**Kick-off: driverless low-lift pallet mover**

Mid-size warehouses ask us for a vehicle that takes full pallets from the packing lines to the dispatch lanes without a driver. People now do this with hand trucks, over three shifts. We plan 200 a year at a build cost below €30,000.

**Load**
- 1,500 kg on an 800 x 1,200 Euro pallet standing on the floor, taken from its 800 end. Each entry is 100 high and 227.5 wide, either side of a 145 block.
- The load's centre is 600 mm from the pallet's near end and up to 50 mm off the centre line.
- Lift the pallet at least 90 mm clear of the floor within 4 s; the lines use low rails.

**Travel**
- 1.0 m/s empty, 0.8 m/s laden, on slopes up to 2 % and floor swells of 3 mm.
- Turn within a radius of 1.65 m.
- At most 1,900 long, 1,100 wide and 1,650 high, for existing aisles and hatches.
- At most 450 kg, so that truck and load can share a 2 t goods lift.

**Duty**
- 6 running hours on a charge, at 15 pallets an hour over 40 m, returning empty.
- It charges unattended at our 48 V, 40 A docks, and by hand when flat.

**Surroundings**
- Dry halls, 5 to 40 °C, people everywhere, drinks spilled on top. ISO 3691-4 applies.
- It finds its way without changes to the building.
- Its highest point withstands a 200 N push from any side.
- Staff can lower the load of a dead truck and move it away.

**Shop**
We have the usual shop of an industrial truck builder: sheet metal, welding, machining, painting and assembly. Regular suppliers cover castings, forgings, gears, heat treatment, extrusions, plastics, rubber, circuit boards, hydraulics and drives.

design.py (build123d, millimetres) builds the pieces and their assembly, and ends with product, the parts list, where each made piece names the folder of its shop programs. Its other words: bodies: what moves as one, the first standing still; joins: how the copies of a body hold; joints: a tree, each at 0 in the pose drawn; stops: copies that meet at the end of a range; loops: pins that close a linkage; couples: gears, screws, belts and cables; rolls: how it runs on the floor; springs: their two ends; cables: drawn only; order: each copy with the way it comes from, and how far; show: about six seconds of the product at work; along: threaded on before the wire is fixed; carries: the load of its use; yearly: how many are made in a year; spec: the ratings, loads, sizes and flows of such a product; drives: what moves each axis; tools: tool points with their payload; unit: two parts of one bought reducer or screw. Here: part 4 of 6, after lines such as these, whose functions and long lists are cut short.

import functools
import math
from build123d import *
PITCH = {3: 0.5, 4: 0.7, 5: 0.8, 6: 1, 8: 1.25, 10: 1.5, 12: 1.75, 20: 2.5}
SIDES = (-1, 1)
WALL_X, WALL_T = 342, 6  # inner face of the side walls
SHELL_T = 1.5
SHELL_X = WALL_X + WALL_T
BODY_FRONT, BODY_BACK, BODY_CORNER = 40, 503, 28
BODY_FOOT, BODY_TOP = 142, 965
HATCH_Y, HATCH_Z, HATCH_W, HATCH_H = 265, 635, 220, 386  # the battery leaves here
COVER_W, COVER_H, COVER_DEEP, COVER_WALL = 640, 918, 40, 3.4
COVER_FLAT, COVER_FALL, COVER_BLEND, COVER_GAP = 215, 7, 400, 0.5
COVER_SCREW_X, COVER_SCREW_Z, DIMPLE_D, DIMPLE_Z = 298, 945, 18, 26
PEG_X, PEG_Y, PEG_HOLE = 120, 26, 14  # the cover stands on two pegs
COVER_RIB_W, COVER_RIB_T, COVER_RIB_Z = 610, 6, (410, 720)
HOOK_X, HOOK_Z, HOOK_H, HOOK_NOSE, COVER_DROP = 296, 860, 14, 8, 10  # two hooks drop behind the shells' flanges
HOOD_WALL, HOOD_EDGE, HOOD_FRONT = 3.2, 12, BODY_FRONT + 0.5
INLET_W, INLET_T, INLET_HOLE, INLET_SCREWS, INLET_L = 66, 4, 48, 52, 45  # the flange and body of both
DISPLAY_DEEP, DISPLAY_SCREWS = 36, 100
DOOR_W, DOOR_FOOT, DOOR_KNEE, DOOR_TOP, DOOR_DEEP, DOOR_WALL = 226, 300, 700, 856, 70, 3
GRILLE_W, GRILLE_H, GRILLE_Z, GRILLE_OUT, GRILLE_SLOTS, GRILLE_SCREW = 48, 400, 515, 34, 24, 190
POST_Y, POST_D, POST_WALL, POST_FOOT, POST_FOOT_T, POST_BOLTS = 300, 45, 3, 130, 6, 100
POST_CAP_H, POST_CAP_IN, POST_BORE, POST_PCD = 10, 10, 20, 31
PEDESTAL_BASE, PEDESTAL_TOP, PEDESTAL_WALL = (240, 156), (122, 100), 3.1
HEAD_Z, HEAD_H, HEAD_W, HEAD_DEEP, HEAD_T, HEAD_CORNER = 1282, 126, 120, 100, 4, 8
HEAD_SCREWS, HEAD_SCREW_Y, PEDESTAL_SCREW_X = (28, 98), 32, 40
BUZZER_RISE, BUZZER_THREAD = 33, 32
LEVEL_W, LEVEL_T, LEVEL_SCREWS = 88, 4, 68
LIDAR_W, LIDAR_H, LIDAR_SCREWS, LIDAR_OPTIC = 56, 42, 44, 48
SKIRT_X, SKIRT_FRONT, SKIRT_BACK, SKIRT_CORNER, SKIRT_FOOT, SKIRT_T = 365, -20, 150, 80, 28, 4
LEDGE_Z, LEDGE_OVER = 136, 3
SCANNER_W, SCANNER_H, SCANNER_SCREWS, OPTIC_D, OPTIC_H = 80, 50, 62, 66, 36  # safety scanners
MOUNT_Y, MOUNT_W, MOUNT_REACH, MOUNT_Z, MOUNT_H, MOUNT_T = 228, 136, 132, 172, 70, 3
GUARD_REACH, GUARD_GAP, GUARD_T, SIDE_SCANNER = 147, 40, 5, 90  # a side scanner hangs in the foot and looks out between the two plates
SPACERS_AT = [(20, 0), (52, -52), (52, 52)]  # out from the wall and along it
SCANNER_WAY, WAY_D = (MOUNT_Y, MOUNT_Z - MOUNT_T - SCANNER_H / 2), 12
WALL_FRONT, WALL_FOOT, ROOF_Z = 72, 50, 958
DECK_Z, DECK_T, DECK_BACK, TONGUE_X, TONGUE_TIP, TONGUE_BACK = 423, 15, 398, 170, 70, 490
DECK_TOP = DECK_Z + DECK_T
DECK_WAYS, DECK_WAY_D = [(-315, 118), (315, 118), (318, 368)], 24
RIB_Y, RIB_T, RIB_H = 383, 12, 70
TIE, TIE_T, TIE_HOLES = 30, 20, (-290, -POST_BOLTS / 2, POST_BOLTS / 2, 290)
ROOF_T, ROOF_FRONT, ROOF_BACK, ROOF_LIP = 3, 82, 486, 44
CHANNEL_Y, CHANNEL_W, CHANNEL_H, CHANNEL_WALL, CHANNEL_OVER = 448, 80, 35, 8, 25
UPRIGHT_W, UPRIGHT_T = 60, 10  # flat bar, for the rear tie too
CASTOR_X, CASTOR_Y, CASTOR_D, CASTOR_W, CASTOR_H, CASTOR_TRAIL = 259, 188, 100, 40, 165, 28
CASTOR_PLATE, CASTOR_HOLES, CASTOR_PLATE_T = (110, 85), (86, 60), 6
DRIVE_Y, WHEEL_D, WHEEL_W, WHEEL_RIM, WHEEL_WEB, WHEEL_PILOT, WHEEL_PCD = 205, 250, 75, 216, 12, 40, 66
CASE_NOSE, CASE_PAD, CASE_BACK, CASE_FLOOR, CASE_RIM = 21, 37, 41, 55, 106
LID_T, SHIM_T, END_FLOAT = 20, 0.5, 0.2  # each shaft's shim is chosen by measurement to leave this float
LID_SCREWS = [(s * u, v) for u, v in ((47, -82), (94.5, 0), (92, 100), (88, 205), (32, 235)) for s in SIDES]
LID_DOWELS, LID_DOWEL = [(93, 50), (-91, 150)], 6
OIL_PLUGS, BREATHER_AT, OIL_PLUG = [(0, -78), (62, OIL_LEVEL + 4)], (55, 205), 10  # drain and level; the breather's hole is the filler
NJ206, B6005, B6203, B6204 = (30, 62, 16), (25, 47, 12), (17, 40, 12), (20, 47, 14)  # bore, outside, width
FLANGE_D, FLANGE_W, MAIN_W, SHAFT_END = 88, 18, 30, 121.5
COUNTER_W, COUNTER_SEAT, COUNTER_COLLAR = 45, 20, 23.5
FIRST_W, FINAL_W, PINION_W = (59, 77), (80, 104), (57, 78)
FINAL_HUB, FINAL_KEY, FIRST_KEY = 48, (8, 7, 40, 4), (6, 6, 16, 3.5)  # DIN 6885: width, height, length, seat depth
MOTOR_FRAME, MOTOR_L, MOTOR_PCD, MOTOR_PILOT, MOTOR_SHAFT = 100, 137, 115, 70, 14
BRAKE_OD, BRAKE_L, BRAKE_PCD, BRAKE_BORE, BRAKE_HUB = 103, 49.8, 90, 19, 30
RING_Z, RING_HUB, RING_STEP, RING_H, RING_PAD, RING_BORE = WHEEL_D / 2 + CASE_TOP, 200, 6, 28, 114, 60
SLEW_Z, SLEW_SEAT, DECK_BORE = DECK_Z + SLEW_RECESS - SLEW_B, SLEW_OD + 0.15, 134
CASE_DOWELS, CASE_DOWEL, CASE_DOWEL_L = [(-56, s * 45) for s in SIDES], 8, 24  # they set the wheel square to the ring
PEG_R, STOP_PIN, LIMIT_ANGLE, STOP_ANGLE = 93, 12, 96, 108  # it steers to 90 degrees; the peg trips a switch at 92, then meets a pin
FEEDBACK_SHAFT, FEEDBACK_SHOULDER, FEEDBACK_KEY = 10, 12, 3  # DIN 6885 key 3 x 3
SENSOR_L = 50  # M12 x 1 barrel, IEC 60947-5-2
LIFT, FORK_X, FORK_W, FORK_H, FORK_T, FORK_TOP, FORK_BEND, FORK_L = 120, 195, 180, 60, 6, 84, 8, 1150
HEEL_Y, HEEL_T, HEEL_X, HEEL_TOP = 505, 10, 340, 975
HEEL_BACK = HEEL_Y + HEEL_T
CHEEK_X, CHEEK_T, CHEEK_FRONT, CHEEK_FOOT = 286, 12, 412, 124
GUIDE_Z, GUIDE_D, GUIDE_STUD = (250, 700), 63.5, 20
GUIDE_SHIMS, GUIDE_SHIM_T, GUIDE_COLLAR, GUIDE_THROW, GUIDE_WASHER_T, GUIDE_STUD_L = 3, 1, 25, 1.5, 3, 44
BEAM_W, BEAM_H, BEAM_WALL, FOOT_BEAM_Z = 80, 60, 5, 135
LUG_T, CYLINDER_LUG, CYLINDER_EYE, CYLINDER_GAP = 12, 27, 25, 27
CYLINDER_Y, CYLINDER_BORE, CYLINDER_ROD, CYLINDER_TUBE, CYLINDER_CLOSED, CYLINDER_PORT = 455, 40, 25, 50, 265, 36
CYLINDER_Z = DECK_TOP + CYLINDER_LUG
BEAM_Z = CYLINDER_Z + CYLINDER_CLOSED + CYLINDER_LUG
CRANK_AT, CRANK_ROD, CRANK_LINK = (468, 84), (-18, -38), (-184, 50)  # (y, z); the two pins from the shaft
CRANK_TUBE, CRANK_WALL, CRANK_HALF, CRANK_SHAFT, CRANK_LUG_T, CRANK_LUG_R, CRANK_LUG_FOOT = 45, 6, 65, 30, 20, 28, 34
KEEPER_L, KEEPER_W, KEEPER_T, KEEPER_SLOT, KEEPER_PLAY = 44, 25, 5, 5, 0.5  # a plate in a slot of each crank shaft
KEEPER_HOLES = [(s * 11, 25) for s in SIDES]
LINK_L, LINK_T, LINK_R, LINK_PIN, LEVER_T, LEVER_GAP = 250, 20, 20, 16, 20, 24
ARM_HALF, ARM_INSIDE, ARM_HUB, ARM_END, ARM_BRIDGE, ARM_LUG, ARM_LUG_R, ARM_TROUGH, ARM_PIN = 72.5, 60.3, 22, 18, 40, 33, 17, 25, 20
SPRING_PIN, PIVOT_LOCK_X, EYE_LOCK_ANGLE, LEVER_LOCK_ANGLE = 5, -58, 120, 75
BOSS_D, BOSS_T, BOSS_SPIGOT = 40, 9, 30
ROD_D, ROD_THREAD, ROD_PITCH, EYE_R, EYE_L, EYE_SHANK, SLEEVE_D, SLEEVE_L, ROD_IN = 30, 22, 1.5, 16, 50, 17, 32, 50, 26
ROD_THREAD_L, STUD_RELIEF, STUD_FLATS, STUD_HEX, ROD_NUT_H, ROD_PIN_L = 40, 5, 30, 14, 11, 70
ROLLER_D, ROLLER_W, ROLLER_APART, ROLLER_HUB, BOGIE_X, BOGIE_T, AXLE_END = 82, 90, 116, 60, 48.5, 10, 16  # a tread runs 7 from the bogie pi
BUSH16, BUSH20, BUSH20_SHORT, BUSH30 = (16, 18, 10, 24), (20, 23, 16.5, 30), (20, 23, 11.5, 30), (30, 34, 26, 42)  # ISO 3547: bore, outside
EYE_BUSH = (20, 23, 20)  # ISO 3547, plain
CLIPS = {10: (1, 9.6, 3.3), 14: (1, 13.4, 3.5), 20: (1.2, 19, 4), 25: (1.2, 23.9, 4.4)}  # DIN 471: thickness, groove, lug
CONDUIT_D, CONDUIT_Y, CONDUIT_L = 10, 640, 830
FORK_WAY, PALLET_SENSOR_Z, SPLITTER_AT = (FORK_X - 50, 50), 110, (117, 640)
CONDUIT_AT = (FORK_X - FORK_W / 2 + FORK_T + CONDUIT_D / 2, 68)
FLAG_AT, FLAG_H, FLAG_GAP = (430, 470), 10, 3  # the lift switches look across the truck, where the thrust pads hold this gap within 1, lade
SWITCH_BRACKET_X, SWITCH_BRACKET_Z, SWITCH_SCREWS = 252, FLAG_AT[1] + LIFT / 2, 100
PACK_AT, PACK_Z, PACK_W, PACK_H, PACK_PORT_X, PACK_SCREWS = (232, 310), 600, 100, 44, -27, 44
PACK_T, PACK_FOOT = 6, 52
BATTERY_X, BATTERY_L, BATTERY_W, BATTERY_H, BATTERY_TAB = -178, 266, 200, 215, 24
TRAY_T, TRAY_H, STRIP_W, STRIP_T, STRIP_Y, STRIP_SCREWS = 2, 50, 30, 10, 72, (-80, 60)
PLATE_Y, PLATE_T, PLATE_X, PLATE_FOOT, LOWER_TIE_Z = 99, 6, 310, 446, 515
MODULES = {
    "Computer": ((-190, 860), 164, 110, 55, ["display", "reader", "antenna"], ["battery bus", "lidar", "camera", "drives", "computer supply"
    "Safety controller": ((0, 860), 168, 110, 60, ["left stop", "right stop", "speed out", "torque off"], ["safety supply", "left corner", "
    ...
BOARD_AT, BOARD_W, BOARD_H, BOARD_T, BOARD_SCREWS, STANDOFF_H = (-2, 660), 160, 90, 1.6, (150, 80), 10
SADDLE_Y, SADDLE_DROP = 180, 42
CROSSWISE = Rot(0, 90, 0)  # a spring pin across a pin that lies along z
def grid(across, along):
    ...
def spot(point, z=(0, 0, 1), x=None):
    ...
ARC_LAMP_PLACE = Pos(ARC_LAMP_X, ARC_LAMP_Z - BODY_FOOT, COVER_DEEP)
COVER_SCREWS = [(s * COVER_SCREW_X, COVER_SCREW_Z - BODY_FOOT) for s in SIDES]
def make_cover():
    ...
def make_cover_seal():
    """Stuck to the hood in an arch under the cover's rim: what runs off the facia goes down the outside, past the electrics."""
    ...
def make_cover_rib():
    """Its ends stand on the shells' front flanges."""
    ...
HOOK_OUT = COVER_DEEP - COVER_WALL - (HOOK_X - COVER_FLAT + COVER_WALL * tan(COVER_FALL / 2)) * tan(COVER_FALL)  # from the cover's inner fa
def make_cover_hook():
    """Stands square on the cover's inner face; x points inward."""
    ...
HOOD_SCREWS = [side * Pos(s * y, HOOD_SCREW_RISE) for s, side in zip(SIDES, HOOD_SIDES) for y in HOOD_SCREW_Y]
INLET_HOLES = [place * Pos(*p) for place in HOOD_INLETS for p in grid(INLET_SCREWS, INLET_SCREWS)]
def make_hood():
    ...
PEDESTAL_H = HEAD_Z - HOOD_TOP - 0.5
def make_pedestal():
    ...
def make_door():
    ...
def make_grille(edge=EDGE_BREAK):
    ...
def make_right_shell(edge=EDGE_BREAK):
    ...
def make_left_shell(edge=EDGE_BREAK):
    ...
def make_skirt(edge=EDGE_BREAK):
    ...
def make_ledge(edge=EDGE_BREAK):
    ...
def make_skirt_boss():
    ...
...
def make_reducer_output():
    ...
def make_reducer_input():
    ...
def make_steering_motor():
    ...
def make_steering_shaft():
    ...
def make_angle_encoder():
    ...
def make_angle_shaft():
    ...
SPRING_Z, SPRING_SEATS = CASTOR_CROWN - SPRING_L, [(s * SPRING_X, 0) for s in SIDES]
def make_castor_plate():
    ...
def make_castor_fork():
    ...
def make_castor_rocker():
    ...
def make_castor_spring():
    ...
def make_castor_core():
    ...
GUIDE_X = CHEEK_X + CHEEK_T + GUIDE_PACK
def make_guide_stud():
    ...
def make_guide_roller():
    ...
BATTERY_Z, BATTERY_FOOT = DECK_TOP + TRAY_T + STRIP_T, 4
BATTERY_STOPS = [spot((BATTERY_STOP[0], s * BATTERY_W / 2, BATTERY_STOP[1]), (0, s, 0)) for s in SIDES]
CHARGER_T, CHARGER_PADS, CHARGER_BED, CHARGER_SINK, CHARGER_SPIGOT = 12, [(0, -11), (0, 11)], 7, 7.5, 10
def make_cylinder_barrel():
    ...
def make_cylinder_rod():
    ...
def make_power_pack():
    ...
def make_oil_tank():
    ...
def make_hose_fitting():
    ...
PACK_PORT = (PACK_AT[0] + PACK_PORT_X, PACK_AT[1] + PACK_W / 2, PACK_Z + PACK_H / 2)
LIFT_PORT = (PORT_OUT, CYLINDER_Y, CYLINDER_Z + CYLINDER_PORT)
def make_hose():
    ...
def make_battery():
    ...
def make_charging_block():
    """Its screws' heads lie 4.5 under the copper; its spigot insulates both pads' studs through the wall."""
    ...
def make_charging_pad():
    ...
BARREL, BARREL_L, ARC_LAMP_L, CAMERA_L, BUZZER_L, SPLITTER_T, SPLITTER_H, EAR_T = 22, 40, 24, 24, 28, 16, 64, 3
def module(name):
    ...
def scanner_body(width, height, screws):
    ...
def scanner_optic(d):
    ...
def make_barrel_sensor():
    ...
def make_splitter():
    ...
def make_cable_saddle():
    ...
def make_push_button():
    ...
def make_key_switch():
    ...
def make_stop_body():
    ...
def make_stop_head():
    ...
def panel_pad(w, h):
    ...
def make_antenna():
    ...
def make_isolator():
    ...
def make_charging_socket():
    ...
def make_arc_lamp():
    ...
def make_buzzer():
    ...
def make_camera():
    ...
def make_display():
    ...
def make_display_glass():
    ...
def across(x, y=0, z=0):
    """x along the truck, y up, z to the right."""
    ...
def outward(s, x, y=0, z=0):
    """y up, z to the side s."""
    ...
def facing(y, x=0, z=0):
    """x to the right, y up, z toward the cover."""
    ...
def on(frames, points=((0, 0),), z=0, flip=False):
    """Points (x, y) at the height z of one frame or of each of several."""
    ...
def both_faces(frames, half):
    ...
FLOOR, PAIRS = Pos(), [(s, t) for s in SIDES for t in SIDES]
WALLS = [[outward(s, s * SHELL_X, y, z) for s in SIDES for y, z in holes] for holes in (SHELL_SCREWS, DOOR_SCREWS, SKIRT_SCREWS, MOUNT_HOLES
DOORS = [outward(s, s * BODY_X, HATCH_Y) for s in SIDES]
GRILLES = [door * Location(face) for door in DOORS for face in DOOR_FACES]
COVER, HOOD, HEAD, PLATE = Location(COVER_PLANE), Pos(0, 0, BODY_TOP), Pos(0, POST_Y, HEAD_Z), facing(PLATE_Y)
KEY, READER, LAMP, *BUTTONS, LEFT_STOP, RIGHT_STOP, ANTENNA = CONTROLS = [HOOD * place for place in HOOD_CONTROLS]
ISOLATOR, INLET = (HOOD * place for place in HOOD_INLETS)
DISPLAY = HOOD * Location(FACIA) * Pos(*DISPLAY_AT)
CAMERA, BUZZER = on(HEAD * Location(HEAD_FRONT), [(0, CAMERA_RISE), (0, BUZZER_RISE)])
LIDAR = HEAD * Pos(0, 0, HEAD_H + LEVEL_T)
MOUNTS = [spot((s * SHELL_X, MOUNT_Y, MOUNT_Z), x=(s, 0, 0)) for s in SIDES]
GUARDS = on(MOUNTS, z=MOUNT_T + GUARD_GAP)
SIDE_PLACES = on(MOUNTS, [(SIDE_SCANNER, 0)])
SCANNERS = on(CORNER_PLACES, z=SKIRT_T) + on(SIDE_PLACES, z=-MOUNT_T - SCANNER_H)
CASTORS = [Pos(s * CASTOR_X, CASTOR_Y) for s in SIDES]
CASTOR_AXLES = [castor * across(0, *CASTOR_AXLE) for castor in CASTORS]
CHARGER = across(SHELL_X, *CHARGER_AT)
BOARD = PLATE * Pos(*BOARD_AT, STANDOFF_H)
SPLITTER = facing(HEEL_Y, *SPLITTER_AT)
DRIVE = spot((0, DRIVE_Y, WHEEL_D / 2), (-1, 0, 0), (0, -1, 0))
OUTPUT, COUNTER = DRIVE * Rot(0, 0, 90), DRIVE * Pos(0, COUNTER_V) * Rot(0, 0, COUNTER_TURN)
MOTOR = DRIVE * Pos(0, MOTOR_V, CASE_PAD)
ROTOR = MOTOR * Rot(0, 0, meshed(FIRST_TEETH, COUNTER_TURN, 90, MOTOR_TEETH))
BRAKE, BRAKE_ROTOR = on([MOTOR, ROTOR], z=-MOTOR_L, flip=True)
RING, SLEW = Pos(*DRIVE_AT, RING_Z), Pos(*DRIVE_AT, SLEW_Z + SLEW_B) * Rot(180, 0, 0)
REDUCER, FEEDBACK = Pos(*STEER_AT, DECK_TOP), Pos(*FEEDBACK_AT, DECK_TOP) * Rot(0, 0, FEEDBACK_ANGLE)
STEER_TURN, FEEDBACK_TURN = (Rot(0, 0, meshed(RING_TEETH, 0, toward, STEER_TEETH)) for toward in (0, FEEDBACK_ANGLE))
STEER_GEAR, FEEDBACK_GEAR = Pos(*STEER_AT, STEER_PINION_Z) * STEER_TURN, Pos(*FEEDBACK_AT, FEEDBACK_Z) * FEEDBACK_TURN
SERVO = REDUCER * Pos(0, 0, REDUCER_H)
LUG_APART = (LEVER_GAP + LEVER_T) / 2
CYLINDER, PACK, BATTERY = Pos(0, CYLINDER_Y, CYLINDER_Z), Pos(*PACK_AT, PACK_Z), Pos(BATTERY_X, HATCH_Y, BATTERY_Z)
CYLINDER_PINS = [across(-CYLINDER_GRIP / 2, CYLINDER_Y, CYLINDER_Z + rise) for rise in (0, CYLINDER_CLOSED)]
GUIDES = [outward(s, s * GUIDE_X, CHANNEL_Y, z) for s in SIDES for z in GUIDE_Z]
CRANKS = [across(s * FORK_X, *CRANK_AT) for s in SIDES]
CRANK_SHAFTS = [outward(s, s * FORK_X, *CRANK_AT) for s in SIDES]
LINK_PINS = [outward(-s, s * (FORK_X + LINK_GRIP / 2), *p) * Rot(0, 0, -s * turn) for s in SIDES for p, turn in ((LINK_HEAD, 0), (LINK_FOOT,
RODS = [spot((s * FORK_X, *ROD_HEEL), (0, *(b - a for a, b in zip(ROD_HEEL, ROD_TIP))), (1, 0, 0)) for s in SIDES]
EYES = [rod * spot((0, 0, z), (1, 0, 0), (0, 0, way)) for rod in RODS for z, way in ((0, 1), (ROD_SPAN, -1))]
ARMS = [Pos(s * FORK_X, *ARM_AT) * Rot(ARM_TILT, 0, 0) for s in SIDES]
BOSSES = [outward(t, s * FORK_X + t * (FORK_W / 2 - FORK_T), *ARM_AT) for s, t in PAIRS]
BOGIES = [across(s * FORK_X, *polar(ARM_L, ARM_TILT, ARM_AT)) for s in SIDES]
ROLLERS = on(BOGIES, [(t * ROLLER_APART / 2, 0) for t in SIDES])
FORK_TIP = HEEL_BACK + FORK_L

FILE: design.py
LIMITS = on(FLOOR, LIMIT_HOLES, DECK_Z - 1)
SWITCH_BRACKET = spot((-SWITCH_BRACKET_X, DECK_BACK - MOUNT_T, SWITCH_BRACKET_Z), (0, 1, 0), (-1, 0, 0))
LIFT_SWITCHES, SWITCH_SEATS = (on(across(x, *FLAG_AT), [(0, 0), (0, LIFT)]) for x in (FLAG_H + FLAG_GAP - CHEEK_X, -SWITCH_BRACKET_X - MOUNT_T / 2))
FORK_SENSORS = [*(facing(FORK_TIP, s * FORK_X, FORK_TOP - TOE_SENSOR) for s in SIDES), facing(HEEL_BACK, 0, PALLET_SENSOR_Z)]

PLACES = {
    # chassis weldment
    "Deck": [Pos(0, 0, DECK_Z)],
    "Side wall": [across(-SHELL_X), across(WALL_X)],
    "Rib": [facing(RIB_Y + RIB_T, 0, DECK_Z - RIB_H / 2)],
    "Tie": [*(facing(PLATE_Y + PLATE_T + TIE_T / 2, 0, z) for z in (LOWER_TIE_Z, ROOF_Z - TIE / 2)), *(Pos(0, POST_Y + s * POST_BOLTS / 2, ROOF_Z - TIE_T / 2) for s in SIDES)],
    "Upright": [Pos(s * UPRIGHT_X, DECK_BACK + UPRIGHT_T / 2) for s in SIDES],
    "Rear tie": [Pos(0, DECK_BACK - UPRIGHT_T / 2, ROOF_Z - UPRIGHT_W / 2)],
    "Guide channel": [spot((s * WALL_X, CHANNEL_Y, z - CHANNEL_OVER), x=(0, s, 0)) for s in SIDES for z in GUIDE_Z],
    "Castor seat": [spot((s * CASTOR_X, CASTOR_Y, CASTOR_H), x=(s, 0, 0)) for s in SIDES],
    "Gusset": [spot((0, CASTOR_Y, 0), (0, -s, 0), (s, 0, 0)) for s in SIDES],
    "Link lug": [outward(1, s * FORK_X + t * LUG_APART, *LINK_HEAD) * Rot(0, 0, 180) for s, t in PAIRS],
    "Cylinder lug": [across(t * (CYLINDER_GAP + LUG_T) / 2, CYLINDER_Y, CYLINDER_Z + rise) * Rot(0, 0, turn) for rise, turn in ((0, 0), (CYLINDER_CLOSED, 180)) for t in SIDES],
    "Deck bush": on(FLOOR, DECK_WAYS, DECK_TOP),
    # castors
    "Castor plate": CASTORS,
    "Castor fork": CASTORS,
    "Castor rocker": CASTORS,
    "Castor spring": on(CASTORS, SPRING_SEATS, SPRING_Z),
    "Castor core": CASTOR_AXLES,
    "Castor tyre": CASTOR_AXLES,
    "Castor screw": on(CASTORS, grid(*CASTOR_HOLES), CASTOR_H - CASTOR_PLATE_T, True),
    # traction
    "Gear case": [DRIVE],
    "Gear lid": on(DRIVE, z=CASE_RIM),
    "Lid dowel": on(DRIVE, LID_DOWELS, CASE_RIM - 10),
    "Lid screw": on(DRIVE, LID_SCREWS, CASE_RIM + LID_T),
    "Oil plug": on(DRIVE, OIL_PLUGS, CASE_RIM + LID_T),
    "Breather": on(DRIVE, [BREATHER_AT], CASE_RIM + LID_T),
    "Tail shim": on(DRIVE, z=CASE_RIM + B6005[2]),
    "Counter shim": on(COUNTER, z=COUNTER_W - SHIM_T),
    "Shaft seal": on(DRIVE, z=CASE_NOSE),
    "Main bearing outer": on(DRIVE, z=MAIN_W),
    "Main bearing inner": on(DRIVE, z=MAIN_W),
    "Tail bearing outer": on(DRIVE, z=CASE_RIM),
    "Tail bearing inner": on(DRIVE, z=CASE_RIM),
    "Counter bearing outer": on(COUNTER, z=COUNTER_W) + on(COUNTER, z=CASE_RIM),
    "Counter bearing inner": on(COUNTER, z=COUNTER_W) + on(COUNTER, z=CASE_RIM),
    "Output shaft": [OUTPUT],
    "Output circlip": on(OUTPUT, z=OUTPUT_CLIP),
    "Final key": [OUTPUT * Location(FINAL_SEAT)],
    "Final gear": [OUTPUT],
    "Final ring": on(OUTPUT, z=FINAL_W[1]),
    "Countershaft": [COUNTER],
    "First key": [COUNTER * Location(FIRST_SEAT)],
    "First gear": [COUNTER],
    "First ring": on(COUNTER, z=COUNTER_W + B6203[2]),
    "Motor pinion": on(ROTOR, z=-CASE_PAD),
    "Pinion circlip": on(ROTOR, z=PINION_W[1] - CASE_PAD),
    "Traction motor": [MOTOR],
    "Traction motor shaft": [ROTOR],
    "Motor screw": on(DRIVE, MOTOR_HOLES, CASE_PAD - MOTOR_FLANGE, True),
    "Brake body": [BRAKE],
    "Brake rotor": [BRAKE_ROTOR],
    "Brake screw": on(BRAKE, BRAKE_HOLES, BRAKE_L),
    "Encoder housing": on(BRAKE, z=BRAKE_L),
    "Encoder disc": on(BRAKE, z=BRAKE_L),
    "Encoder screw": on(BRAKE, ENCODER_HOLES, BRAKE_L + EAR_T),
    "Wheel centre": [OUTPUT],
    "Drive tyre": [OUTPUT],
    "Wheel screw": on(OUTPUT, WHEEL_HOLES, -WHEEL_WEB / 2, True),
    # steering
    "Slew bearing outer": [SLEW],
    "Slew bearing inner": [SLEW],
    "Slew screw": on(FLOOR, SLEW_HOLES, SLEW_Z + SLEW_SINK, True),
    "Steering ring": [RING],
    "Ring screw": on(RING, RING_HOLES, RING_SINK, True),
    "Case screw": on(RING, CASE_BOLTS, RING_H - CASE_BOLT_SINK),
    "Case dowel": on(RING, CASE_DOWELS, -CASE_DOWEL_L / 2),
    "Steering peg": on(RING, [(PEG_R, 0)], DECK_Z - 43 - RING_Z),
    "Stop pin": on(FLOOR, STOP_HOLES, DECK_TOP, True),
    "Reducer case": [REDUCER],
    "Reducer output": [REDUCER * STEER_TURN],
    "Reducer input": [REDUCER],
    "Reducer screw": on(FLOOR, REDUCER_HOLES, DECK_TOP + REDUCER_FLANGE),
    "Steering motor": [SERVO],
    "Steering motor shaft": [SERVO],
    "Steering motor screw": on(SERVO, SERVO_HOLES, SERVO_FLANGE),
    "Steering pinion": [STEER_GEAR],
    "Steering set screw": on(STEER_GEAR * STEER_GRUB, z=1),
    "Angle encoder": [FEEDBACK],
    "Angle encoder shaft": [Pos(*FEEDBACK_AT, DECK_TOP) * FEEDBACK_TURN],
    "Angle encoder screw": on(FLOOR, FEEDBACK_HOLES, DECK_Z, True),
    "Feedback pinion": [FEEDBACK_GEAR],
    "Feedback circlip": on(FEEDBACK_GEAR, flip=True),
    "Limit switch": LIMITS,
    "Limit switch nut": on(LIMITS, z=DECK_T + 1),
    # fork frame
    "Heel plate": [facing(HEEL_Y)],
    "Fork": [Pos(s * FORK_X, HEEL_BACK) for s in SIDES],
    "Toe": [spot((s * FORK_X, HEEL_BACK + FORK_RUN, FORK_TOP), (0, 0, -1), (-1, 0, 0)) for s in SIDES],
    "Cheek": [across(s * (CHEEK_X + CHEEK_T / 2)) for s in SIDES],
    "Cross beam": [Pos(0, CYLINDER_Y, BEAM_Z + BEAM_H / 2), facing(HEEL_Y - BEAM_H / 2, 0, FOOT_BEAM_Z + BEAM_W / 2)],
    "Conduit": [facing(CONDUIT_Y + CONDUIT_L, s * CONDUIT_AT[0], CONDUIT_AT[1]) for s in SIDES],
    "Crank lug": [crank * Pos(0, 0, t * CRANK_LUG_X) for crank in CRANKS for t in SIDES],
    "Pivot boss": BOSSES,
    "Pivot bush": on(BOSSES, z=-BOSS_T, flip=True),
    "Guide stud": GUIDES,
    "Guide roller": GUIDES,
    "Guide shim": [guide * Pos(0, -GUIDE_THROW, -k * GUIDE_SHIM_T) * Rot(180, 0, 0) for guide in GUIDES for k in range(GUIDE_SHIMS)],
    "Guide washer": on(GUIDES, z=CHEEK_X - GUIDE_X, flip=True),
    "Guide nut": on(GUIDES, z=CHEEK_X - GUIDE_X - GUIDE_WASHER_T, flip=True),
    "Fork sensor": FORK_SENSORS,
    "Fork sensor nut": on(FORK_SENSORS[:2], z=FORK_T) + on(FORK_SENSORS[2], z=HEEL_T),
    "Heel bush": on(facing(HEEL_Y), HEEL_WAYS),
    "Flag screw": [across(-CHEEK_X, *FLAG_AT)],
    "Splitter": [SPLITTER],
    "Splitter screw": on(facing(HEEL_Y), SPLITTER_HOLES, SPLITTER_T),
    # linkage
    "Crank tube": CRANKS,
    "Crank lever": [across(s * FORK_X + t * LUG_APART, *CRANK_AT) for s, t in PAIRS],
    "Crank bush": both_faces(CRANKS, CRANK_HALF),
    "Crank shaft": CRANK_SHAFTS,
    "Keeper plate": on(CRANK_SHAFTS, z=KEEPER_X),
    "Keeper screw": on(CRANK_SHAFTS, KEEPER_HOLES, KEEPER_X + KEEPER_T),
    "Link": [across(s * FORK_X, LINK_FOOT[0], LINK_FOOT[1] + LINK_L / 2) * Rot(0, 0, 90) for s in SIDES],

    "Link bush": both_faces([across(s * FORK_X, *p) for s in SIDES for p in (LINK_HEAD, LINK_FOOT)], LINK_T / 2),
    "Link pin": LINK_PINS,
    "Link spring pin": [place * CROSSWISE for place in on(LINK_PINS, z=LEVER_T / 2)],
    "Rod eye": EYES,
    "Eye bush": both_faces(EYES, LEVER_GAP / 2),
    "Rod sleeve": on(RODS, z=EYE_L),
    "Rod stud": on(RODS, z=STUD_AT),
    "Push rod": on(RODS, z=ROD_AT),
    "Rod nut": on(RODS, z=EYE_L + SLEEVE_L),
    "Left-hand nut": on(RODS, z=ROD_AT - ROD_NUT_H),
    "Roller arm": ARMS,
    "Pivot pin": [arm * across(0) * Rot(0, 0, 90) for arm in ARMS],
    "Pivot spring pin": on(ARMS, [(PIVOT_LOCK_X, 0)]),
    "Rod pin": [eye * Rot(0, 0, EYE_LOCK_ANGLE) for eye in EYES],
    "Rod spring pin": [eye * EYE_LOCK for eye in EYES],
    "Bogie pin": BOGIES,
    "Bogie circlip": on(BOGIES, z=ARM_HALF + 0.25),
    "Bogie plate": both_faces(BOGIES, BOGIE_X),
    "Bogie bush": both_faces(BOGIES, BOGIE_X + BOGIE_T),
    "Roller axle": ROLLERS,
    "Roller core": ROLLERS,
    "Roller tyre": ROLLERS,
    "Roller bearing outer": both_faces(ROLLERS, ROLLER_SEAT),
    "Roller bearing inner": both_faces(ROLLERS, ROLLER_SEAT),
    "Roller spacer": both_faces(ROLLERS, ROLLER_SEAT + B6204[2]),
    # hydraulics
    "Cylinder barrel": [CYLINDER],
    "Cylinder rod": [CYLINDER],
    "Cylinder pin": CYLINDER_PINS,
    "Cylinder spring pin": [place * CROSSWISE for place in on(CYLINDER_PINS, z=LUG_T / 2)],
    "Pack bracket": [Pos(PACK_AT[0] + PACK_W / 2, PACK_AT[1], DECK_TOP)],
    "Pack bracket screw": on(FLOOR, PACK_HOLES, DECK_TOP + PACK_T),
    "Power pack": [PACK],
    "Oil tank": [PACK],
    "Pack screw": on(PACK * across(PACK_W / 2), [(s * PACK_SCREWS / 2, PACK_H / 2) for s in SIDES], PACK_T),
    "Hose fitting": [spot(PACK_PORT, (0, 1, 0)), spot(LIFT_PORT, (1, 0, 0))],
    "Hose": [FLOOR],
    "Switch bracket": [SWITCH_BRACKET],
    "Switch bracket screw": [facing(DECK_BACK - MOUNT_T, -UPRIGHT_X, z) for z in UPRIGHT_HOLES],
    "Lift switch": LIFT_SWITCHES,
    "Lift switch nut": both_faces(SWITCH_SEATS, MOUNT_T / 2),
    # battery and electrics
    "Battery tray": [Pos(BATTERY_X, HATCH_Y, DECK_TOP)],
    "Slide strip": on(BATTERY, [(0, s * STRIP_Y) for s in SIDES], -STRIP_T / 2),
    "Strip screw": on(FLOOR, STRIP_HOLES, BATTERY_Z - (STRIP_SINK - 2.24 * 6) / 2),
    "Battery": [BATTERY],
    "Battery screw": on(FLOOR, BATTERY_HOLES, BATTERY_Z + BATTERY_FOOT),
    "Battery stop screw": [BATTERY * place for place in BATTERY_STOPS],
    "Charging block": [CHARGER],
    "Charging pad": on(CHARGER, CHARGER_PADS, CHARGER_BED),
    "Charging screw": on(across(SHELL_X), CHARGER_HOLES, CHARGER_T - CHARGER_SINK),
    "Electrics plate": [PLATE],
    "Plate screw": on(PLATE, PLATE_HOLES),
    **{name: on(PLATE, [sizes[0]]) for name, sizes in MODULES.items()},
    "Module screw": on(PLATE, MODULE_HOLES, EAR_T),
    "Standoff": on(PLATE, BOARD_HOLES),
    "Interface board": [BOARD],
    "Board screw": on(PLATE, BOARD_HOLES, STANDOFF_H + BOARD_T),
    # roof, post and head
    "Roof": [Pos(0, 0, ROOF_Z)],
    "Roof screw": on(FLOOR, [p for p in ROOF_HOLES if abs(p[0]) > POST_BOLTS], ROOF_Z + ROOF_T),
    "Roof nut": on([HOOD * place for place in HOOD_SCREWS], z=-HOOD_WALL - ROOF_T, flip=True),
    "Cable saddle": [Pos(0, SADDLE_Y, ROOF_Z)],
    "Saddle screw": on(FLOOR, SADDLE_HOLES, ROOF_Z + ROOF_T),
    "Post foot": [Pos(0, POST_Y, ROOF_Z + ROOF_T)],
    "Post": [Pos(0, POST_Y, POST_Z)],
    "Post cap": on(HEAD, z=-POST_CAP_H),
    "Post screw": on(Pos(0, POST_Y), grid(POST_BOLTS, POST_BOLTS), POST_Z),
    "Pedestal": on(HEAD, z=-PEDESTAL_H),
    "Pedestal screw": on(HEAD, [(s * PEDESTAL_SCREW_X, 0) for s in SIDES], -PEDESTAL_WALL, True),
    "Head bracket": [HEAD],
    "Head bracket screw": on(HEAD, POST_SCREWS, HEAD_T),
    "Post bush": on(HEAD, z=HEAD_T),
    "Head cover": [HEAD],
    "Head cover screw": [HEAD * outward(s, s * (HEAD_W / 2 + SHELL_T), HEAD_SCREW_Y, z) for s in SIDES for z in HEAD_SCREWS],
    "Camera": [CAMERA],
    "Camera screw": on(CAMERA, CAMERA_HOLES),
    "Buzzer": [BUZZER],
    "Buzzer nut": on(BUZZER, z=-SHELL_T, flip=True),
    "Levelling plate": on(HEAD, z=HEAD_H),
    "Levelling screw": on(LIDAR, grid(LEVEL_SCREWS, LEVEL_SCREWS)),
    "Lidar": [LIDAR],
    "Lidar optic": on(LIDAR, z=LIDAR_H),
    "Lidar screw": on(LIDAR, LIDAR_HOLES[::3], -LEVEL_T, True),
    # skirt and scanner mounts
    "Skirt": [FLOOR],
    "Ledge": [Pos(0, 0, LEDGE_Z)],
    "Skirt boss": WALLS[2],
    "Skirt screw": on(WALLS[2], z=SKIRT_X - SHELL_X),
    "Scanner shelf": CORNER_PLACES,
    "Safety edge": [Pos(0, 0, SKIRT_FOOT)],
    "Cover peg": on(FLOOR, [(s * PEG_X, PEG_Y) for s in SIDES], LEDGE_Z + SKIRT_T),
    "Peg nut": on(FLOOR, [(s * PEG_X, PEG_Y) for s in SIDES], LEDGE_Z, True),
    "Mount foot": on(MOUNTS, flip=True),
    "Mount screw": on(WALLS[3], z=MOUNT_T),
    "Mount plate": MOUNTS,
    "Guard spacer": on(MOUNTS, SPACERS_AT, MOUNT_T),
    "Guard plate": GUARDS,
    "Guard screw": on(GUARDS, SPACERS_AT, GUARD_T),
    "Guard nut": on(MOUNTS, SPACERS_AT, -MOUNT_T, True),
    "Scanner": SCANNERS,
    "Scanner optic": on(SCANNERS, z=SCANNER_H),
    "Scanner screw": on(CORNER_PLACES, SCANNER_HOLES[::3], flip=True) + on(SIDE_PLACES, SCANNER_HOLES[::3], MOUNT_T),
    "Cable bush": WALLS[4],
    # covers
    "Left shell": [Pos(0, 0, BODY_FOOT)],
    "Right shell": [Pos(0, 0, BODY_FOOT)],
    "Shell screw": on(WALLS[0], z=SHELL_T),
    "Clinch nut": on(COVER, COVER_SCREWS, -SHELL_T, True),
    "Door": DOORS,
    "Door washer": on(WALLS[1], z=SHELL_T + DOOR_WALL),
    "Door screw": on(WALLS[1], z=SHELL_T + DOOR_WALL + WASHER_T),
    "Grille": GRILLES,
    "Grille screw": on(GRILLES, [(0, s * GRILLE_SCREW) for s in SIDES], SHELL_T),
    "Grille nut": on(GRILLES, [(0, s * GRILLE_SCREW) for s in SIDES], -DOOR_WALL, True),
    "Hood": [HOOD],
    "Hood screw": [HOOD * place for place in HOOD_SCREWS],
    "Display": [DISPLAY],
    "Display glass": [DISPLAY],
    "Display clamp": [DISPLAY],
    "Display screw": on(DISPLAY, [(s * DISPLAY_SCREWS / 2, 0) for s in SIDES], -DISPLAY_DEEP - SHELL_T, True),
    "Key switch": [KEY],
    "Card reader": [READER],
    "Status lamp": [LAMP],
    "Push button": BUTTONS,
    "Stop button": [LEFT_STOP, RIGHT_STOP],
    "Stop button head": [LEFT_STOP, RIGHT_STOP],
    "Antenna": [ANTENNA],
    "Panel nut": on(CONTROLS, z=-HOOD_WALL, flip=True),
    "Isolator": [ISOLATOR],
    "Charging socket": [INLET],
    "Flange screw": on([HOOD * place for place in INLET_HOLES], z=INLET_T),
    "Flange nut": on([HOOD * place for place in INLET_HOLES], z=-HOOD_WALL, flip=True),
    "Cover": [COVER],
    "Cover seal": [COVER],
    "Cover rib": [spot((0, BODY_FRONT, z), x=(-1, 0, 0)) for z in COVER_RIB_Z],
    "Cover hook": [Pos(s * HOOK_X, BODY_FRONT - HOOK_OUT, HOOK_Z) * Rot(0, 0, s * COVER_FALL) * across(0) for s in SIDES],
    "Cover boss": on(COVER, COVER_SCREWS),
    "Cover washer": on(COVER, COVER_SCREWS, DIMPLE_Z),
    "Cover screw": on(COVER, COVER_SCREWS, DIMPLE_Z + WASHER_T),
    "Arc lamp": [COVER * ARC_LAMP_PLACE],
    "Arc lamp nut": on(COVER * ARC_LAMP_PLACE, z=-COVER_WALL, flip=True),
}

# Socket screws are class 12.9, button and countersunk heads 10.9; all that have no lock nut go in with medium threadlocker.
# Those in the iron gear case are tightened only as class 8.8 (M10: 45 N m).
SCREWS = {
    **dict.fromkeys(["Castor screw", "Motor screw", "Pack bracket screw", "Pack screw", "Keeper screw"], "ISO4762 M8x20"),
    **dict.fromkeys(["Lid screw", "Battery screw"], "ISO4762 M6x30"),
    **dict.fromkeys(["Roof screw", "Charging screw", "Switch bracket screw"], "ISO4762 M6x12"),
    **dict.fromkeys(["Plate screw", "Post screw", "Reducer screw"], "ISO4762 M6x20"),
    **dict.fromkeys(["Angle encoder screw", "Scanner screw"], "ISO4762 M4x20"),
    **dict.fromkeys(["Saddle screw", "Steering motor screw"], "ISO4762 M5x16"),
    **dict.fromkeys(["Module screw", "Levelling screw", "Lidar screw"], "ISO4762 M4x10"),
    **dict.fromkeys(["Head cover screw", "Display screw", "Pedestal screw"], "ISO7380 M4x8"),
    **dict.fromkeys(["Camera screw", "Board screw"], "ISO7380 M3x6"),
    **dict.fromkeys(["Mount screw", "Battery stop screw"], "ISO4762 M6x10"),
    "Wheel screw": "ISO4762 M10x25",
    "Case screw": "ISO4762 M10x30",
    "Cover peg": "ISO4762 M8x16",
    "Flag screw": "ISO4762 M10x16",
    "Guard screw": "ISO4762 M6x60",
    "Brake screw": "ISO4762 M5x60",
    "Ring screw": "ISO4762 M5x35",
    "Slew screw": "ISO4762 M5x25",
    "Head bracket screw": "ISO4762 M5x12",
    "Splitter screw": "ISO4762 M4x25",
    "Encoder screw": "ISO4762 M3x8",
    "Skirt screw": "ISO7380 M6x25",
    "Hood screw": "ISO7380 M5x10",
    "Cover screw": "ISO7380 M6x35",
    "Door screw": "ISO7380 M6x12",
    "Shell screw": "ISO7380 M6x8",
    "Grille screw": "ISO7380 M4x12",
    "Flange screw": "ISO7380 M4x16",
    "Strip screw": "ISO10642 M6x25",
    "Steering set screw": "ISO4026 M6x10",
}


def placed(name, piece=None):
    piece = screw(SCREWS[name]) if piece is None else piece
    return [place * piece for place in PLACES[name]]


if __name__ == "__main__":
    assembly = Compound(children=[
        *placed("Deck", make_deck()),  # Deck
        *placed("Side wall", make_side_wall()),  # Side wall
        *placed("Rib", make_rib()),  # Rib
        *placed("Tie", make_tie()),  # Tie
        *placed("Upright", make_upright()),  # Upright
        *placed("Rear tie", make_rear_tie()),  # Rear tie
        *placed("Guide channel", make_guide_channel()),  # Guide channel
        *placed("Castor seat", make_castor_seat()),  # Castor seat
        *placed("Gusset", make_gusset()),  # Gusset
        *placed("Link lug", make_link_lug()),  # Link lug
        *placed("Cylinder lug", make_cylinder_lug()),  # Cylinder lug
        *placed("Deck bush", cable_bush(DECK_WAY_D, DECK_WAY_D + 4, DECK_T)),  # Deck bush
        *placed("Castor plate", make_castor_plate()),  # Castor plate
        *placed("Castor fork", make_castor_fork()),  # Castor fork
        *placed("Castor rocker", make_castor_rocker()),  # Castor rocker
        *placed("Castor spring", make_castor_spring()),  # Castor spring
        *placed("Castor core", make_castor_core()),  # Castor core
        *placed("Castor tyre", tyre(76, CASTOR_D, CASTOR_W)),  # Castor tyre
        *placed("Castor screw"),  # Castor screw
        *placed("Gear case", make_gear_case()),  # Gear case
        *placed("Gear lid", make_gear_lid()),  # Gear lid
        *placed("Lid dowel", dowel(LID_DOWEL, 20)),  # Lid dowel
        *placed("Lid screw"),  # Lid screw
        *placed("Oil plug", make_oil_plug()),  # Oil plug
        *placed("Breather", make_breather()),  # Breather
        *placed("Tail shim", sleeve(37, B6005[1] - 0.1, 0, SHIM_T)),  # Tail shim
        *placed("Counter shim", sleeve(28, B6203[1] - 0.1, 0, SHIM_T)),  # Counter shim
        *placed("Shaft seal", make_shaft_seal()),  # Shaft seal
        *placed("Main bearing outer", outer_ring(NJ206)),  # Main bearing outer
        *placed("Main bearing inner", inner_ring(NJ206)),  # Main bearing inner
        *placed("Tail bearing outer", outer_ring(B6005)),  # Tail bearing outer
        *placed("Tail bearing inner", inner_ring(B6005)),  # Tail bearing inner
        *placed("Counter bearing outer", outer_ring(B6203)),  # Counter bearing outer
        *placed("Counter bearing inner", inner_ring(B6203)),  # Counter bearing inner
        *placed("Output shaft", make_output_shaft()),  # Output shaft
        *placed("Output circlip", circlip(B6005[0])),  # Output circlip
        *placed("Final key", parallel_key(FINAL_KEY)),  # Final key
        *placed("Final gear", make_final_gear()),  # Final gear
        *placed("Final ring", sleeve(B6005[0] + 0.1, 35, 0, CASE_RIM - FINAL_W[1])),  # Final ring
        *placed("Countershaft", make_countershaft()),  # Countershaft
        *placed("First key", parallel_key(FIRST_KEY)),  # First key
        *placed("First gear", make_first_gear()),  # First gear
        *placed("First ring", sleeve(COUNTER_SEAT + 0.1, 28, 0, FIRST_W[0] - COUNTER_W - B6203[2])),  # First ring
        *placed("Motor pinion", make_motor_pinion()),  # Motor pinion
        *placed("Pinion circlip", circlip(MOTOR_SHAFT)),  # Pinion circlip
        *placed("Traction motor", make_traction_motor()),  # Traction motor
        *placed("Traction motor shaft", make_traction_shaft()),  # Traction motor shaft
        *placed("Motor screw"),  # Motor screw
        *placed("Brake body", make_brake_body()),  # Brake body
        *placed("Brake rotor", make_brake_rotor()),  # Brake rotor
        *placed("Brake screw"),  # Brake screw
        *placed("Encoder housing", make_encoder_housing()),  # Encoder housing
        *placed("Encoder disc", make_encoder_disc()),  # Encoder disc
        *placed("Encoder screw"),  # Encoder screw
        *placed("Wheel centre", make_wheel_centre()),  # Wheel centre
        *placed("Drive tyre", tyre(WHEEL_RIM, WHEEL_D, WHEEL_W)),  # Drive tyre
        *placed("Wheel screw"),  # Wheel screw
        *placed("Slew bearing outer", make_slew_outer_ring()),  # Slew bearing outer
        *placed("Slew bearing inner", make_slew_inner_ring()),  # Slew bearing inner
        *placed("Slew screw"),  # Slew screw
        *placed("Steering ring", make_steering_ring()),  # Steering ring
        *placed("Ring screw"),  # Ring screw
        *placed("Case screw"),  # Case screw
        *placed("Case dowel", dowel(CASE_DOWEL, CASE_DOWEL_L)),  # Case dowel
        *placed("Steering peg", dowel(STOP_PIN, 40)),  # Steering peg
        *placed("Stop pin", dowel(STOP_PIN, 30)),  # Stop pin
        *placed("Reducer case", make_reducer_case()),  # Reducer case
        *placed("Reducer output", make_reducer_output()),  # Reducer output
        *placed("Reducer input", make_reducer_input()),  # Reducer input
        *placed("Reducer screw"),  # Reducer screw
        *placed("Steering motor", make_steering_motor()),  # Steering motor
        *placed("Steering motor shaft", make_steering_shaft()),  # Steering motor shaft
        *placed("Steering motor screw"),  # Steering motor screw
        *placed("Steering pinion", make_steering_pinion()),  # Steering pinion
        *placed("Steering set screw"),  # Steering set screw
        *placed("Angle encoder", make_angle_encoder()),  # Angle encoder
        *placed("Angle encoder shaft", make_angle_shaft()),  # Angle encoder shaft
        *placed("Angle encoder screw"),  # Angle encoder screw
        *placed("Feedback pinion", make_feedback_pinion()),  # Feedback pinion
        *placed("Feedback circlip", circlip(FEEDBACK_SHAFT)),  # Feedback circlip
        *placed("Limit switch", make_barrel_sensor()),  # Limit switch
        *placed("Limit switch nut", nut(12, 18, 6)),  # Limit switch nut
        *placed("Heel plate", make_heel_plate()),  # Heel plate
        *placed("Fork", make_fork()),  # Fork
        *placed("Toe", make_toe()),  # Toe
        *placed("Cheek", make_cheek()),  # Cheek
        *placed("Cross beam", make_cross_beam()),  # Cross beam
        *placed("Conduit", make_conduit()),  # Conduit
        *placed("Crank lug", make_crank_lug()),  # Crank lug
        *placed("Pivot boss", make_pivot_boss()),  # Pivot boss
        *placed("Pivot bush", bush(BUSH20)),  # Pivot bush
        *placed("Guide stud", make_guide_stud()),  # Guide stud
        *placed("Guide roller", make_guide_roller()),  # Guide roller
        *placed("Guide shim", sleeve(GUIDE_COLLAR + 0.1, 35, 0, GUIDE_SHIM_T)),  # Guide shim
        *placed("Guide washer", sleeve(21, 37, 0, GUIDE_WASHER_T)),  # Guide washer
        *placed("Guide nut", nut(GUIDE_STUD, 30, 18)),  # Guide nut
        *placed("Fork sensor", make_barrel_sensor()),  # Fork sensor
        *placed("Fork sensor nut", nut(12, 18, 6)),  # Fork sensor nut
        *placed("Heel bush", cable_bush(WAY_D, WAY_D + 4, HEEL_T)),  # Heel bush
        *placed("Flag screw"),  # Flag screw
        *placed("Splitter", make_splitter()),  # Splitter
        *placed("Splitter screw"),  # Splitter screw
        *placed("Crank tube", make_crank_tube()),  # Crank tube
        *placed("Crank lever", make_crank_lever()),  # Crank lever
        *placed("Crank bush", bush(BUSH30)),  # Crank bush
        *placed("Crank shaft", make_crank_shaft()),  # Crank shaft
        *placed("Keeper plate", make_keeper_plate()),  # Keeper plate
        *placed("Keeper screw"),  # Keeper screw
        *placed("Link", make_link()),  # Link
        *placed("Link bush", bush(BUSH16)),  # Link bush
        *placed("Link pin", make_link_pin()),  # Link pin
        *placed("Link spring pin", spring_pin(35)),  # Link spring pin
        *placed("Rod eye", make_rod_eye()),  # Rod eye
        *placed("Eye bush", plain_bush(EYE_BUSH)),  # Eye bush
        *placed("Rod sleeve", make_rod_sleeve()),  # Rod sleeve
        *placed("Rod stud", make_rod_stud()),  # Rod stud
        *placed("Push rod", make_push_rod()),  # Push rod
        *placed("Rod nut", nut(ROD_THREAD, 32, ROD_NUT_H)),  # Rod nut
        *placed("Left-hand nut", nut(ROD_THREAD, 32, ROD_NUT_H)),  # Left-hand nut
        *placed("Roller arm", make_roller_arm()),  # Roller arm
        *placed("Pivot pin", make_pivot_pin()),  # Pivot pin
        *placed("Pivot spring pin", spring_pin(35)),  # Pivot spring pin
        *placed("Rod pin", make_rod_pin()),  # Rod pin
        *placed("Rod spring pin", spring_pin(30)),  # Rod spring pin
        *placed("Bogie pin", make_bogie_pin()),  # Bogie pin
        *placed("Bogie circlip", circlip(ARM_PIN)),  # Bogie circlip
        *placed("Bogie plate", make_bogie_plate()),  # Bogie plate
        *placed("Bogie bush", bush(BUSH20_SHORT)),  # Bogie bush
        *placed("Roller axle", make_roller_axle()),  # Roller axle
        *placed("Roller core", make_roller_core()),  # Roller core
        *placed("Roller tyre", tyre(ROLLER_HUB, ROLLER_D, ROLLER_W)),  # Roller tyre
        *placed("Roller bearing outer", outer_ring(B6204)),  # Roller bearing outer
        *placed("Roller bearing inner", inner_ring(B6204)),  # Roller bearing inner
        *placed("Roller spacer", make_roller_spacer()),  # Roller spacer
        *placed("Cylinder barrel", make_cylinder_barrel()),  # Cylinder barrel
        *placed("Cylinder rod", make_cylinder_rod()),  # Cylinder rod
        *placed("Cylinder pin", make_cylinder_pin()),  # Cylinder pin
        *placed("Cylinder spring pin", spring_pin(35)),  # Cylinder spring pin
        *placed("Pack bracket", make_pack_bracket()),  # Pack bracket
        *placed("Pack bracket screw"),  # Pack bracket screw
        *placed("Power pack", make_power_pack()),  # Power pack
        *placed("Oil tank", make_oil_tank()),  # Oil tank
        *placed("Pack screw"),  # Pack screw
        *placed("Hose fitting", make_hose_fitting()),  # Hose fitting
        *placed("Hose", make_hose()),  # Hose
        *placed("Switch bracket", make_switch_bracket()),  # Switch bracket
        *placed("Switch bracket screw"),  # Switch bracket screw
        *placed("Lift switch", make_barrel_sensor()),  # Lift switch
        *placed("Lift switch nut", nut(12, 18, 6)),  # Lift switch nut
        *placed("Battery tray", make_battery_tray()),  # Battery tray
        *placed("Slide strip", make_slide_strip()),  # Slide strip
        *placed("Strip screw"),  # Strip screw
        *placed("Battery", make_battery()),  # Battery
        *placed("Battery screw"),  # Battery screw
        *placed("Battery stop screw"),  # Battery stop screw
        *placed("Charging block", make_charging_block()),  # Charging block
        *placed("Charging pad", make_charging_pad()),  # Charging pad
        *placed("Charging screw"),  # Charging screw
        *placed("Electrics plate", make_electrics_plate()),  # Electrics plate
        *placed("Plate screw"),  # Plate screw
        *placed("Computer", module("Computer")),  # Computer
        *placed("Safety controller", module("Safety controller")),  # Safety controller
        *placed("Traction drive", module("Traction drive")),  # Traction drive
        *placed("Converter", module("Converter")),  # Converter
        *placed("Steering drive", module("Steering drive")),  # Steering drive
        *placed("Fuse block", module("Fuse block")),  # Fuse block
        *placed("Minus bar", module("Minus bar")),  # Minus bar
        *placed("Main contactor", module("Main contactor")),  # Main contactor
        *placed("Branch fuses", module("Branch fuses")),  # Branch fuses
        *placed("Pump contactor", module("Pump contactor")),  # Pump contactor
        *placed("Module screw"),  # Module screw
        *placed("Standoff", make_standoff()),  # Standoff
        *placed("Interface board", make_interface_board()),  # Interface board
        *placed("Board screw"),  # Board screw
        *placed("Roof", make_roof()),  # Roof
        *placed("Roof screw"),  # Roof screw
        *placed("Roof nut", clinch_nut(5)),  # Roof nut
        *placed("Cable saddle", make_cable_saddle()),  # Cable saddle
        *placed("Saddle screw"),  # Saddle screw
        *placed("Post foot", make_post_foot()),  # Post foot
        *placed("Post", make_post()),  # Post
        *placed("Post cap", make_post_cap()),  # Post cap
        *placed("Post screw"),  # Post screw
        *placed("Pedestal", make_pedestal()),  # Pedestal
        *placed("Pedestal screw"),  # Pedestal screw
        *placed("Head bracket", make_head_bracket()),  # Head bracket
        *placed("Head bracket screw"),  # Head bracket screw
        *placed("Post bush", cable_bush(POST_BORE, POST_BORE + 2, HEAD_T + POST_CAP_H + POST_CAP_IN)),  # Post bush
        *placed("Head cover", make_head_cover()),  # Head cover
        *placed("Head cover screw"),  # Head cover screw
        *placed("Camera", make_camera()),  # Camera
        *placed("Camera screw"),  # Camera screw
        *placed("Buzzer", make_buzzer()),  # Buzzer
        *placed("Buzzer nut", nut(BUZZER_THREAD, 38, 6)),  # Buzzer nut
        *placed("Levelling plate", make_levelling_plate()),  # Levelling plate
        *placed("Levelling screw"),  # Levelling screw
        *placed("Lidar", scanner_body(LIDAR_W, LIDAR_H, LIDAR_SCREWS)),  # Lidar
        *placed("Lidar optic", scanner_optic(LIDAR_OPTIC)),  # Lidar optic
        *placed("Lidar screw"),  # Lidar screw
        *placed("Skirt", make_skirt()),  # Skirt
        *placed("Ledge", make_ledge()),  # Ledge
        *placed("Skirt boss", make_skirt_boss()),  # Skirt boss
        *placed("Skirt screw"),  # Skirt screw
        *placed("Scanner shelf", make_scanner_shelf()),  # Scanner shelf
        *placed("Safety edge", make_safety_edge()),  # Safety edge
        *placed("Cover peg"),  # Cover peg
        *placed("Peg nut", nut(8, 13, 6.8, 2.4)),  # Peg nut
        *placed("Mount foot", make_mount_foot()),  # Mount foot
        *placed("Mount screw"),  # Mount screw
        *placed("Mount plate", make_mount_plate()),  # Mount plate
        *placed("Guard spacer", make_guard_spacer()),  # Guard spacer
        *placed("Guard plate", make_guard_plate()),  # Guard plate
        *placed("Guard screw"),  # Guard screw
        *placed("Guard nut", nut(6, 10, 5.2, 1.8)),  # Guard nut
        *placed("Scanner", scanner_body(SCANNER_W, SCANNER_H, SCANNER_SCREWS)),  # Scanner
        *placed("Scanner optic", scanner_optic(OPTIC_D)),  # Scanner optic
        *placed("Scanner screw"),  # Scanner screw
        *placed("Cable bush", cable_bush(WAY_D, WAY_D + 4, WALL_T)),  # Cable bush
        *placed("Left shell", make_left_shell()),  # Left shell
        *placed("Right shell", make_right_shell()),  # Right shell
        *placed("Shell screw"),  # Shell screw
        *placed("Clinch nut", clinch_nut(6)),  # Clinch nut
        *placed("Door", make_door()),  # Door
        *placed("Door washer", sleeve(6.4, 17, 0, WASHER_T)),  # Door washer
        *placed("Door screw"),  # Door screw
        *placed("Grille", make_grille()),  # Grille
        *placed("Grille screw"),  # Grille screw
        *placed("Grille nut", nut(4, 7, 3.2, 1.8)),  # Grille nut
        *placed("Hood", make_hood()),  # Hood
        *placed("Hood screw"),  # Hood screw
        *placed("Display", make_display()),  # Display
        *placed("Display glass", make_display_glass()),  # Display glass
        *placed("Display clamp", make_display_clamp()),  # Display clamp
        *placed("Display screw"),  # Display screw

        *placed("Key switch", make_key_switch()),  # Key switch
        *placed("Card reader", panel_pad(84, 70)),  # Card reader
        *placed("Status lamp", panel_pad(76, 44)),  # Status lamp
        *placed("Push button", make_push_button()),  # Push button
        *placed("Stop button", make_stop_body()),  # Stop button
        *placed("Stop button head", make_stop_head()),  # Stop button head
        *placed("Antenna", make_antenna()),  # Antenna
        *placed("Panel nut", nut(BARREL, 26, 5)),  # Panel nut
        *placed("Isolator", make_isolator()),  # Isolator
        *placed("Charging socket", make_charging_socket()),  # Charging socket
        *placed("Flange screw"),  # Flange screw
        *placed("Flange nut", nut(4, 7, 3.2, 1.8)),  # Flange nut
        *placed("Cover", make_cover()),  # Cover
        *placed("Cover seal", make_cover_seal()),  # Cover seal
        *placed("Cover rib", make_cover_rib()),  # Cover rib
        *placed("Cover hook", make_cover_hook()),  # Cover hook
        *placed("Cover boss", make_cover_boss()),  # Cover boss
        *placed("Cover washer", sleeve(6.4, 17, 0, WASHER_T)),  # Cover washer
        *placed("Cover screw"),  # Cover screw
        *placed("Arc lamp", make_arc_lamp()),  # Arc lamp
        *placed("Arc lamp nut", nut(BARREL, 26, 5)),  # Arc lamp nut
    ])


# ---------------------------------------------------------------- product

S235, S355, DC01, CRMO, GEAR_STEEL, TURNING_STEEL = "mild steel S235", "structural steel S355", "steel DC01", "alloy steel 42CrMo4", "case-hardening steel 16MnCr5", "free-cutting steel 11SMnPb30"
FRAME_PAINT, FORK_PAINT, SHELL_PAINT, SKIRT_PAINT, PALE_PAINT, DARK_PAINT = "#3c424d paint", "#23262c paint", "#747984 paint", "#6f7480 paint", "#aeb9c8 paint", "#262d3b paint"
X, Y, Z = Vector(1, 0, 0), Vector(0, 1, 0), Vector(0, 0, 1)


def listed(vector):
    return [round(v, 4) for v in vector]


def axis(place):
    return Plane(place).z_dir


def of(*names):
    """Copies by name; a name alone stands for all its copies, (name, 1, 2) for those."""
    picks = [(name,) if isinstance(name, str) else name for name in names]
    return [f"{name}-{k}" for name, *numbers in picks for k in numbers or range(1, len(PLACES[name]) + 1)]


def share(k, parts, *names):
    """The k-th of so many equal shares of each name's copies, counted from 0."""
    return [copy for name in names for n in [len(PLACES[name]) // parts] for copy in of(name)[k * n : (k + 1) * n]]


def made(material, finish, *names, **more):
    return {name: {"folder": name.lower().replace(" ", "_"), "material": material, "finish": finish, **more} for name in names}


def bought(sold_as, *parts):
    """Each part: name, material, finish, grams, and its threads."""
    return {name: {"bought": sold_as, "material": material, "finish": finish, "grams": grams, **({"threads": threads} if threads else {})} for name, material, finish, grams, *threads in parts}


def standard(designation, *names):
    return {name: {"bought": designation} for name in names}


def thread(d, start, end, pitch=None, male=False):
    return {"male": male, "d": d, "pitch": pitch or PITCH[d], "from": listed(start), "to": listed(end)}


def tapped(d, points, start, end):
    return [thread(d, (*p, start), (*p, end)) for p in points]


def axial(d, pitch, start, end, male=False):
    return thread(d, (0, 0, start), (0, 0, end), pitch, male)


def clip_name(d):
    return f"shaft circlip DIN 471 {d} x {CLIPS[d][0]}, groove {CLIPS[d][1]} x {CLIPS[d][0] + 0.1:.1f}"


def bush_name(kind, size):
    return f"flanged {kind} bush {size[0]} x {size[1]} x {size[2]}, flange {size[3]}"


PANEL_THREAD, SENSOR_THREAD = axial(BARREL, 1.5, 0, -16, True), axial(12, 1, 0, SENSOR_L - 6, True)
MODULES_SOLD = {
    "Computer": ("fanless navigation computer 24 V 25 W, with attitude sensor, CAN, Ethernet and Wi-Fi", "aluminium", "black paint", 1200),
    "Safety controller": ("two-channel safety controller 24 V 6 W, PL d, six 2 A outputs, contactor check, field switching, speed and angle monitor with encoder pass-through", "PC", "#e3c01c plastic", 600),
    "Traction drive": ("servo drive 48 V, 30 A, 75 A peak, CANopen, safe torque off", "aluminium", "dark grey paint", 1300),
    "Converter": ("DC/DC converter 48 V to 24 V, 240 W, isolated, remote on", "aluminium", "aluminium", 600),
    "Steering drive": ("servo drive 48 V, 15 A, 40 A peak, CANopen, safe torque off", "aluminium", "dark grey paint", 700),
    "Fuse block": ("covered fuse block 58 V with 80 A main fuse and 10 A control fuse", "PA6-GF30", "black plastic", 200),
    "Minus bar": ("covered bus bar 150 A, five ways", "PA6-GF30", "black plastic", 220),
    "Main contactor": ("DC contactor 100 A 48 V, coil 24 V 7 W, with mirror contact, and a precharge circuit that opens with the coil", "PA6-GF30", "black plastic", 500),
    "Branch fuses": ("covered three-way fuse block 58 V with 50 A, 40 A and 20 A fuses", "PA6-GF30", "black plastic", 220),
    "Pump contactor": ("DC contactor 80 A 48 V, coil 24 V 7 W", "PA6-GF30", "black plastic", 400),
}

PIECES = {
    **made(S235, FRAME_PAINT, "Tie", "Castor seat", "Gusset", "Roof", "Post foot", "Post", "Post cap"),
    **made(S355, FRAME_PAINT, "Deck", "Side wall", "Rib", "Upright", "Rear tie", "Guide channel", "Link lug", "Cylinder lug"),
    **made(S235, FORK_PAINT, "Conduit"),
    **made(S355, FORK_PAINT, "Heel plate", "Fork", "Toe", "Cheek", "Cross beam", "Crank lug", "Pivot boss", "Crank tube", "Crank lever", "Link"),
    **made(S355, "zinc steel", "Rod eye", "Bogie plate"),
    **made(S355, "zinc steel", "Push rod", threads=[{**axial(ROD_THREAD, ROD_PITCH, 0, ROD_IN + 5), "left": True}]),
    **made(S355, "zinc steel", "Rod sleeve", threads=[axial(ROD_THREAD, ROD_PITCH, SLEEVE_L, SLEEVE_L - ROD_IN - 3)]),
    **made(S355, "zinc steel", "Rod stud", threads=[axial(ROD_THREAD, ROD_PITCH, 0, ROD_THREAD_L, True), {**axial(ROD_THREAD, ROD_PITCH, STUD_L, STUD_L - ROD_THREAD_L, True), "left": True}]),
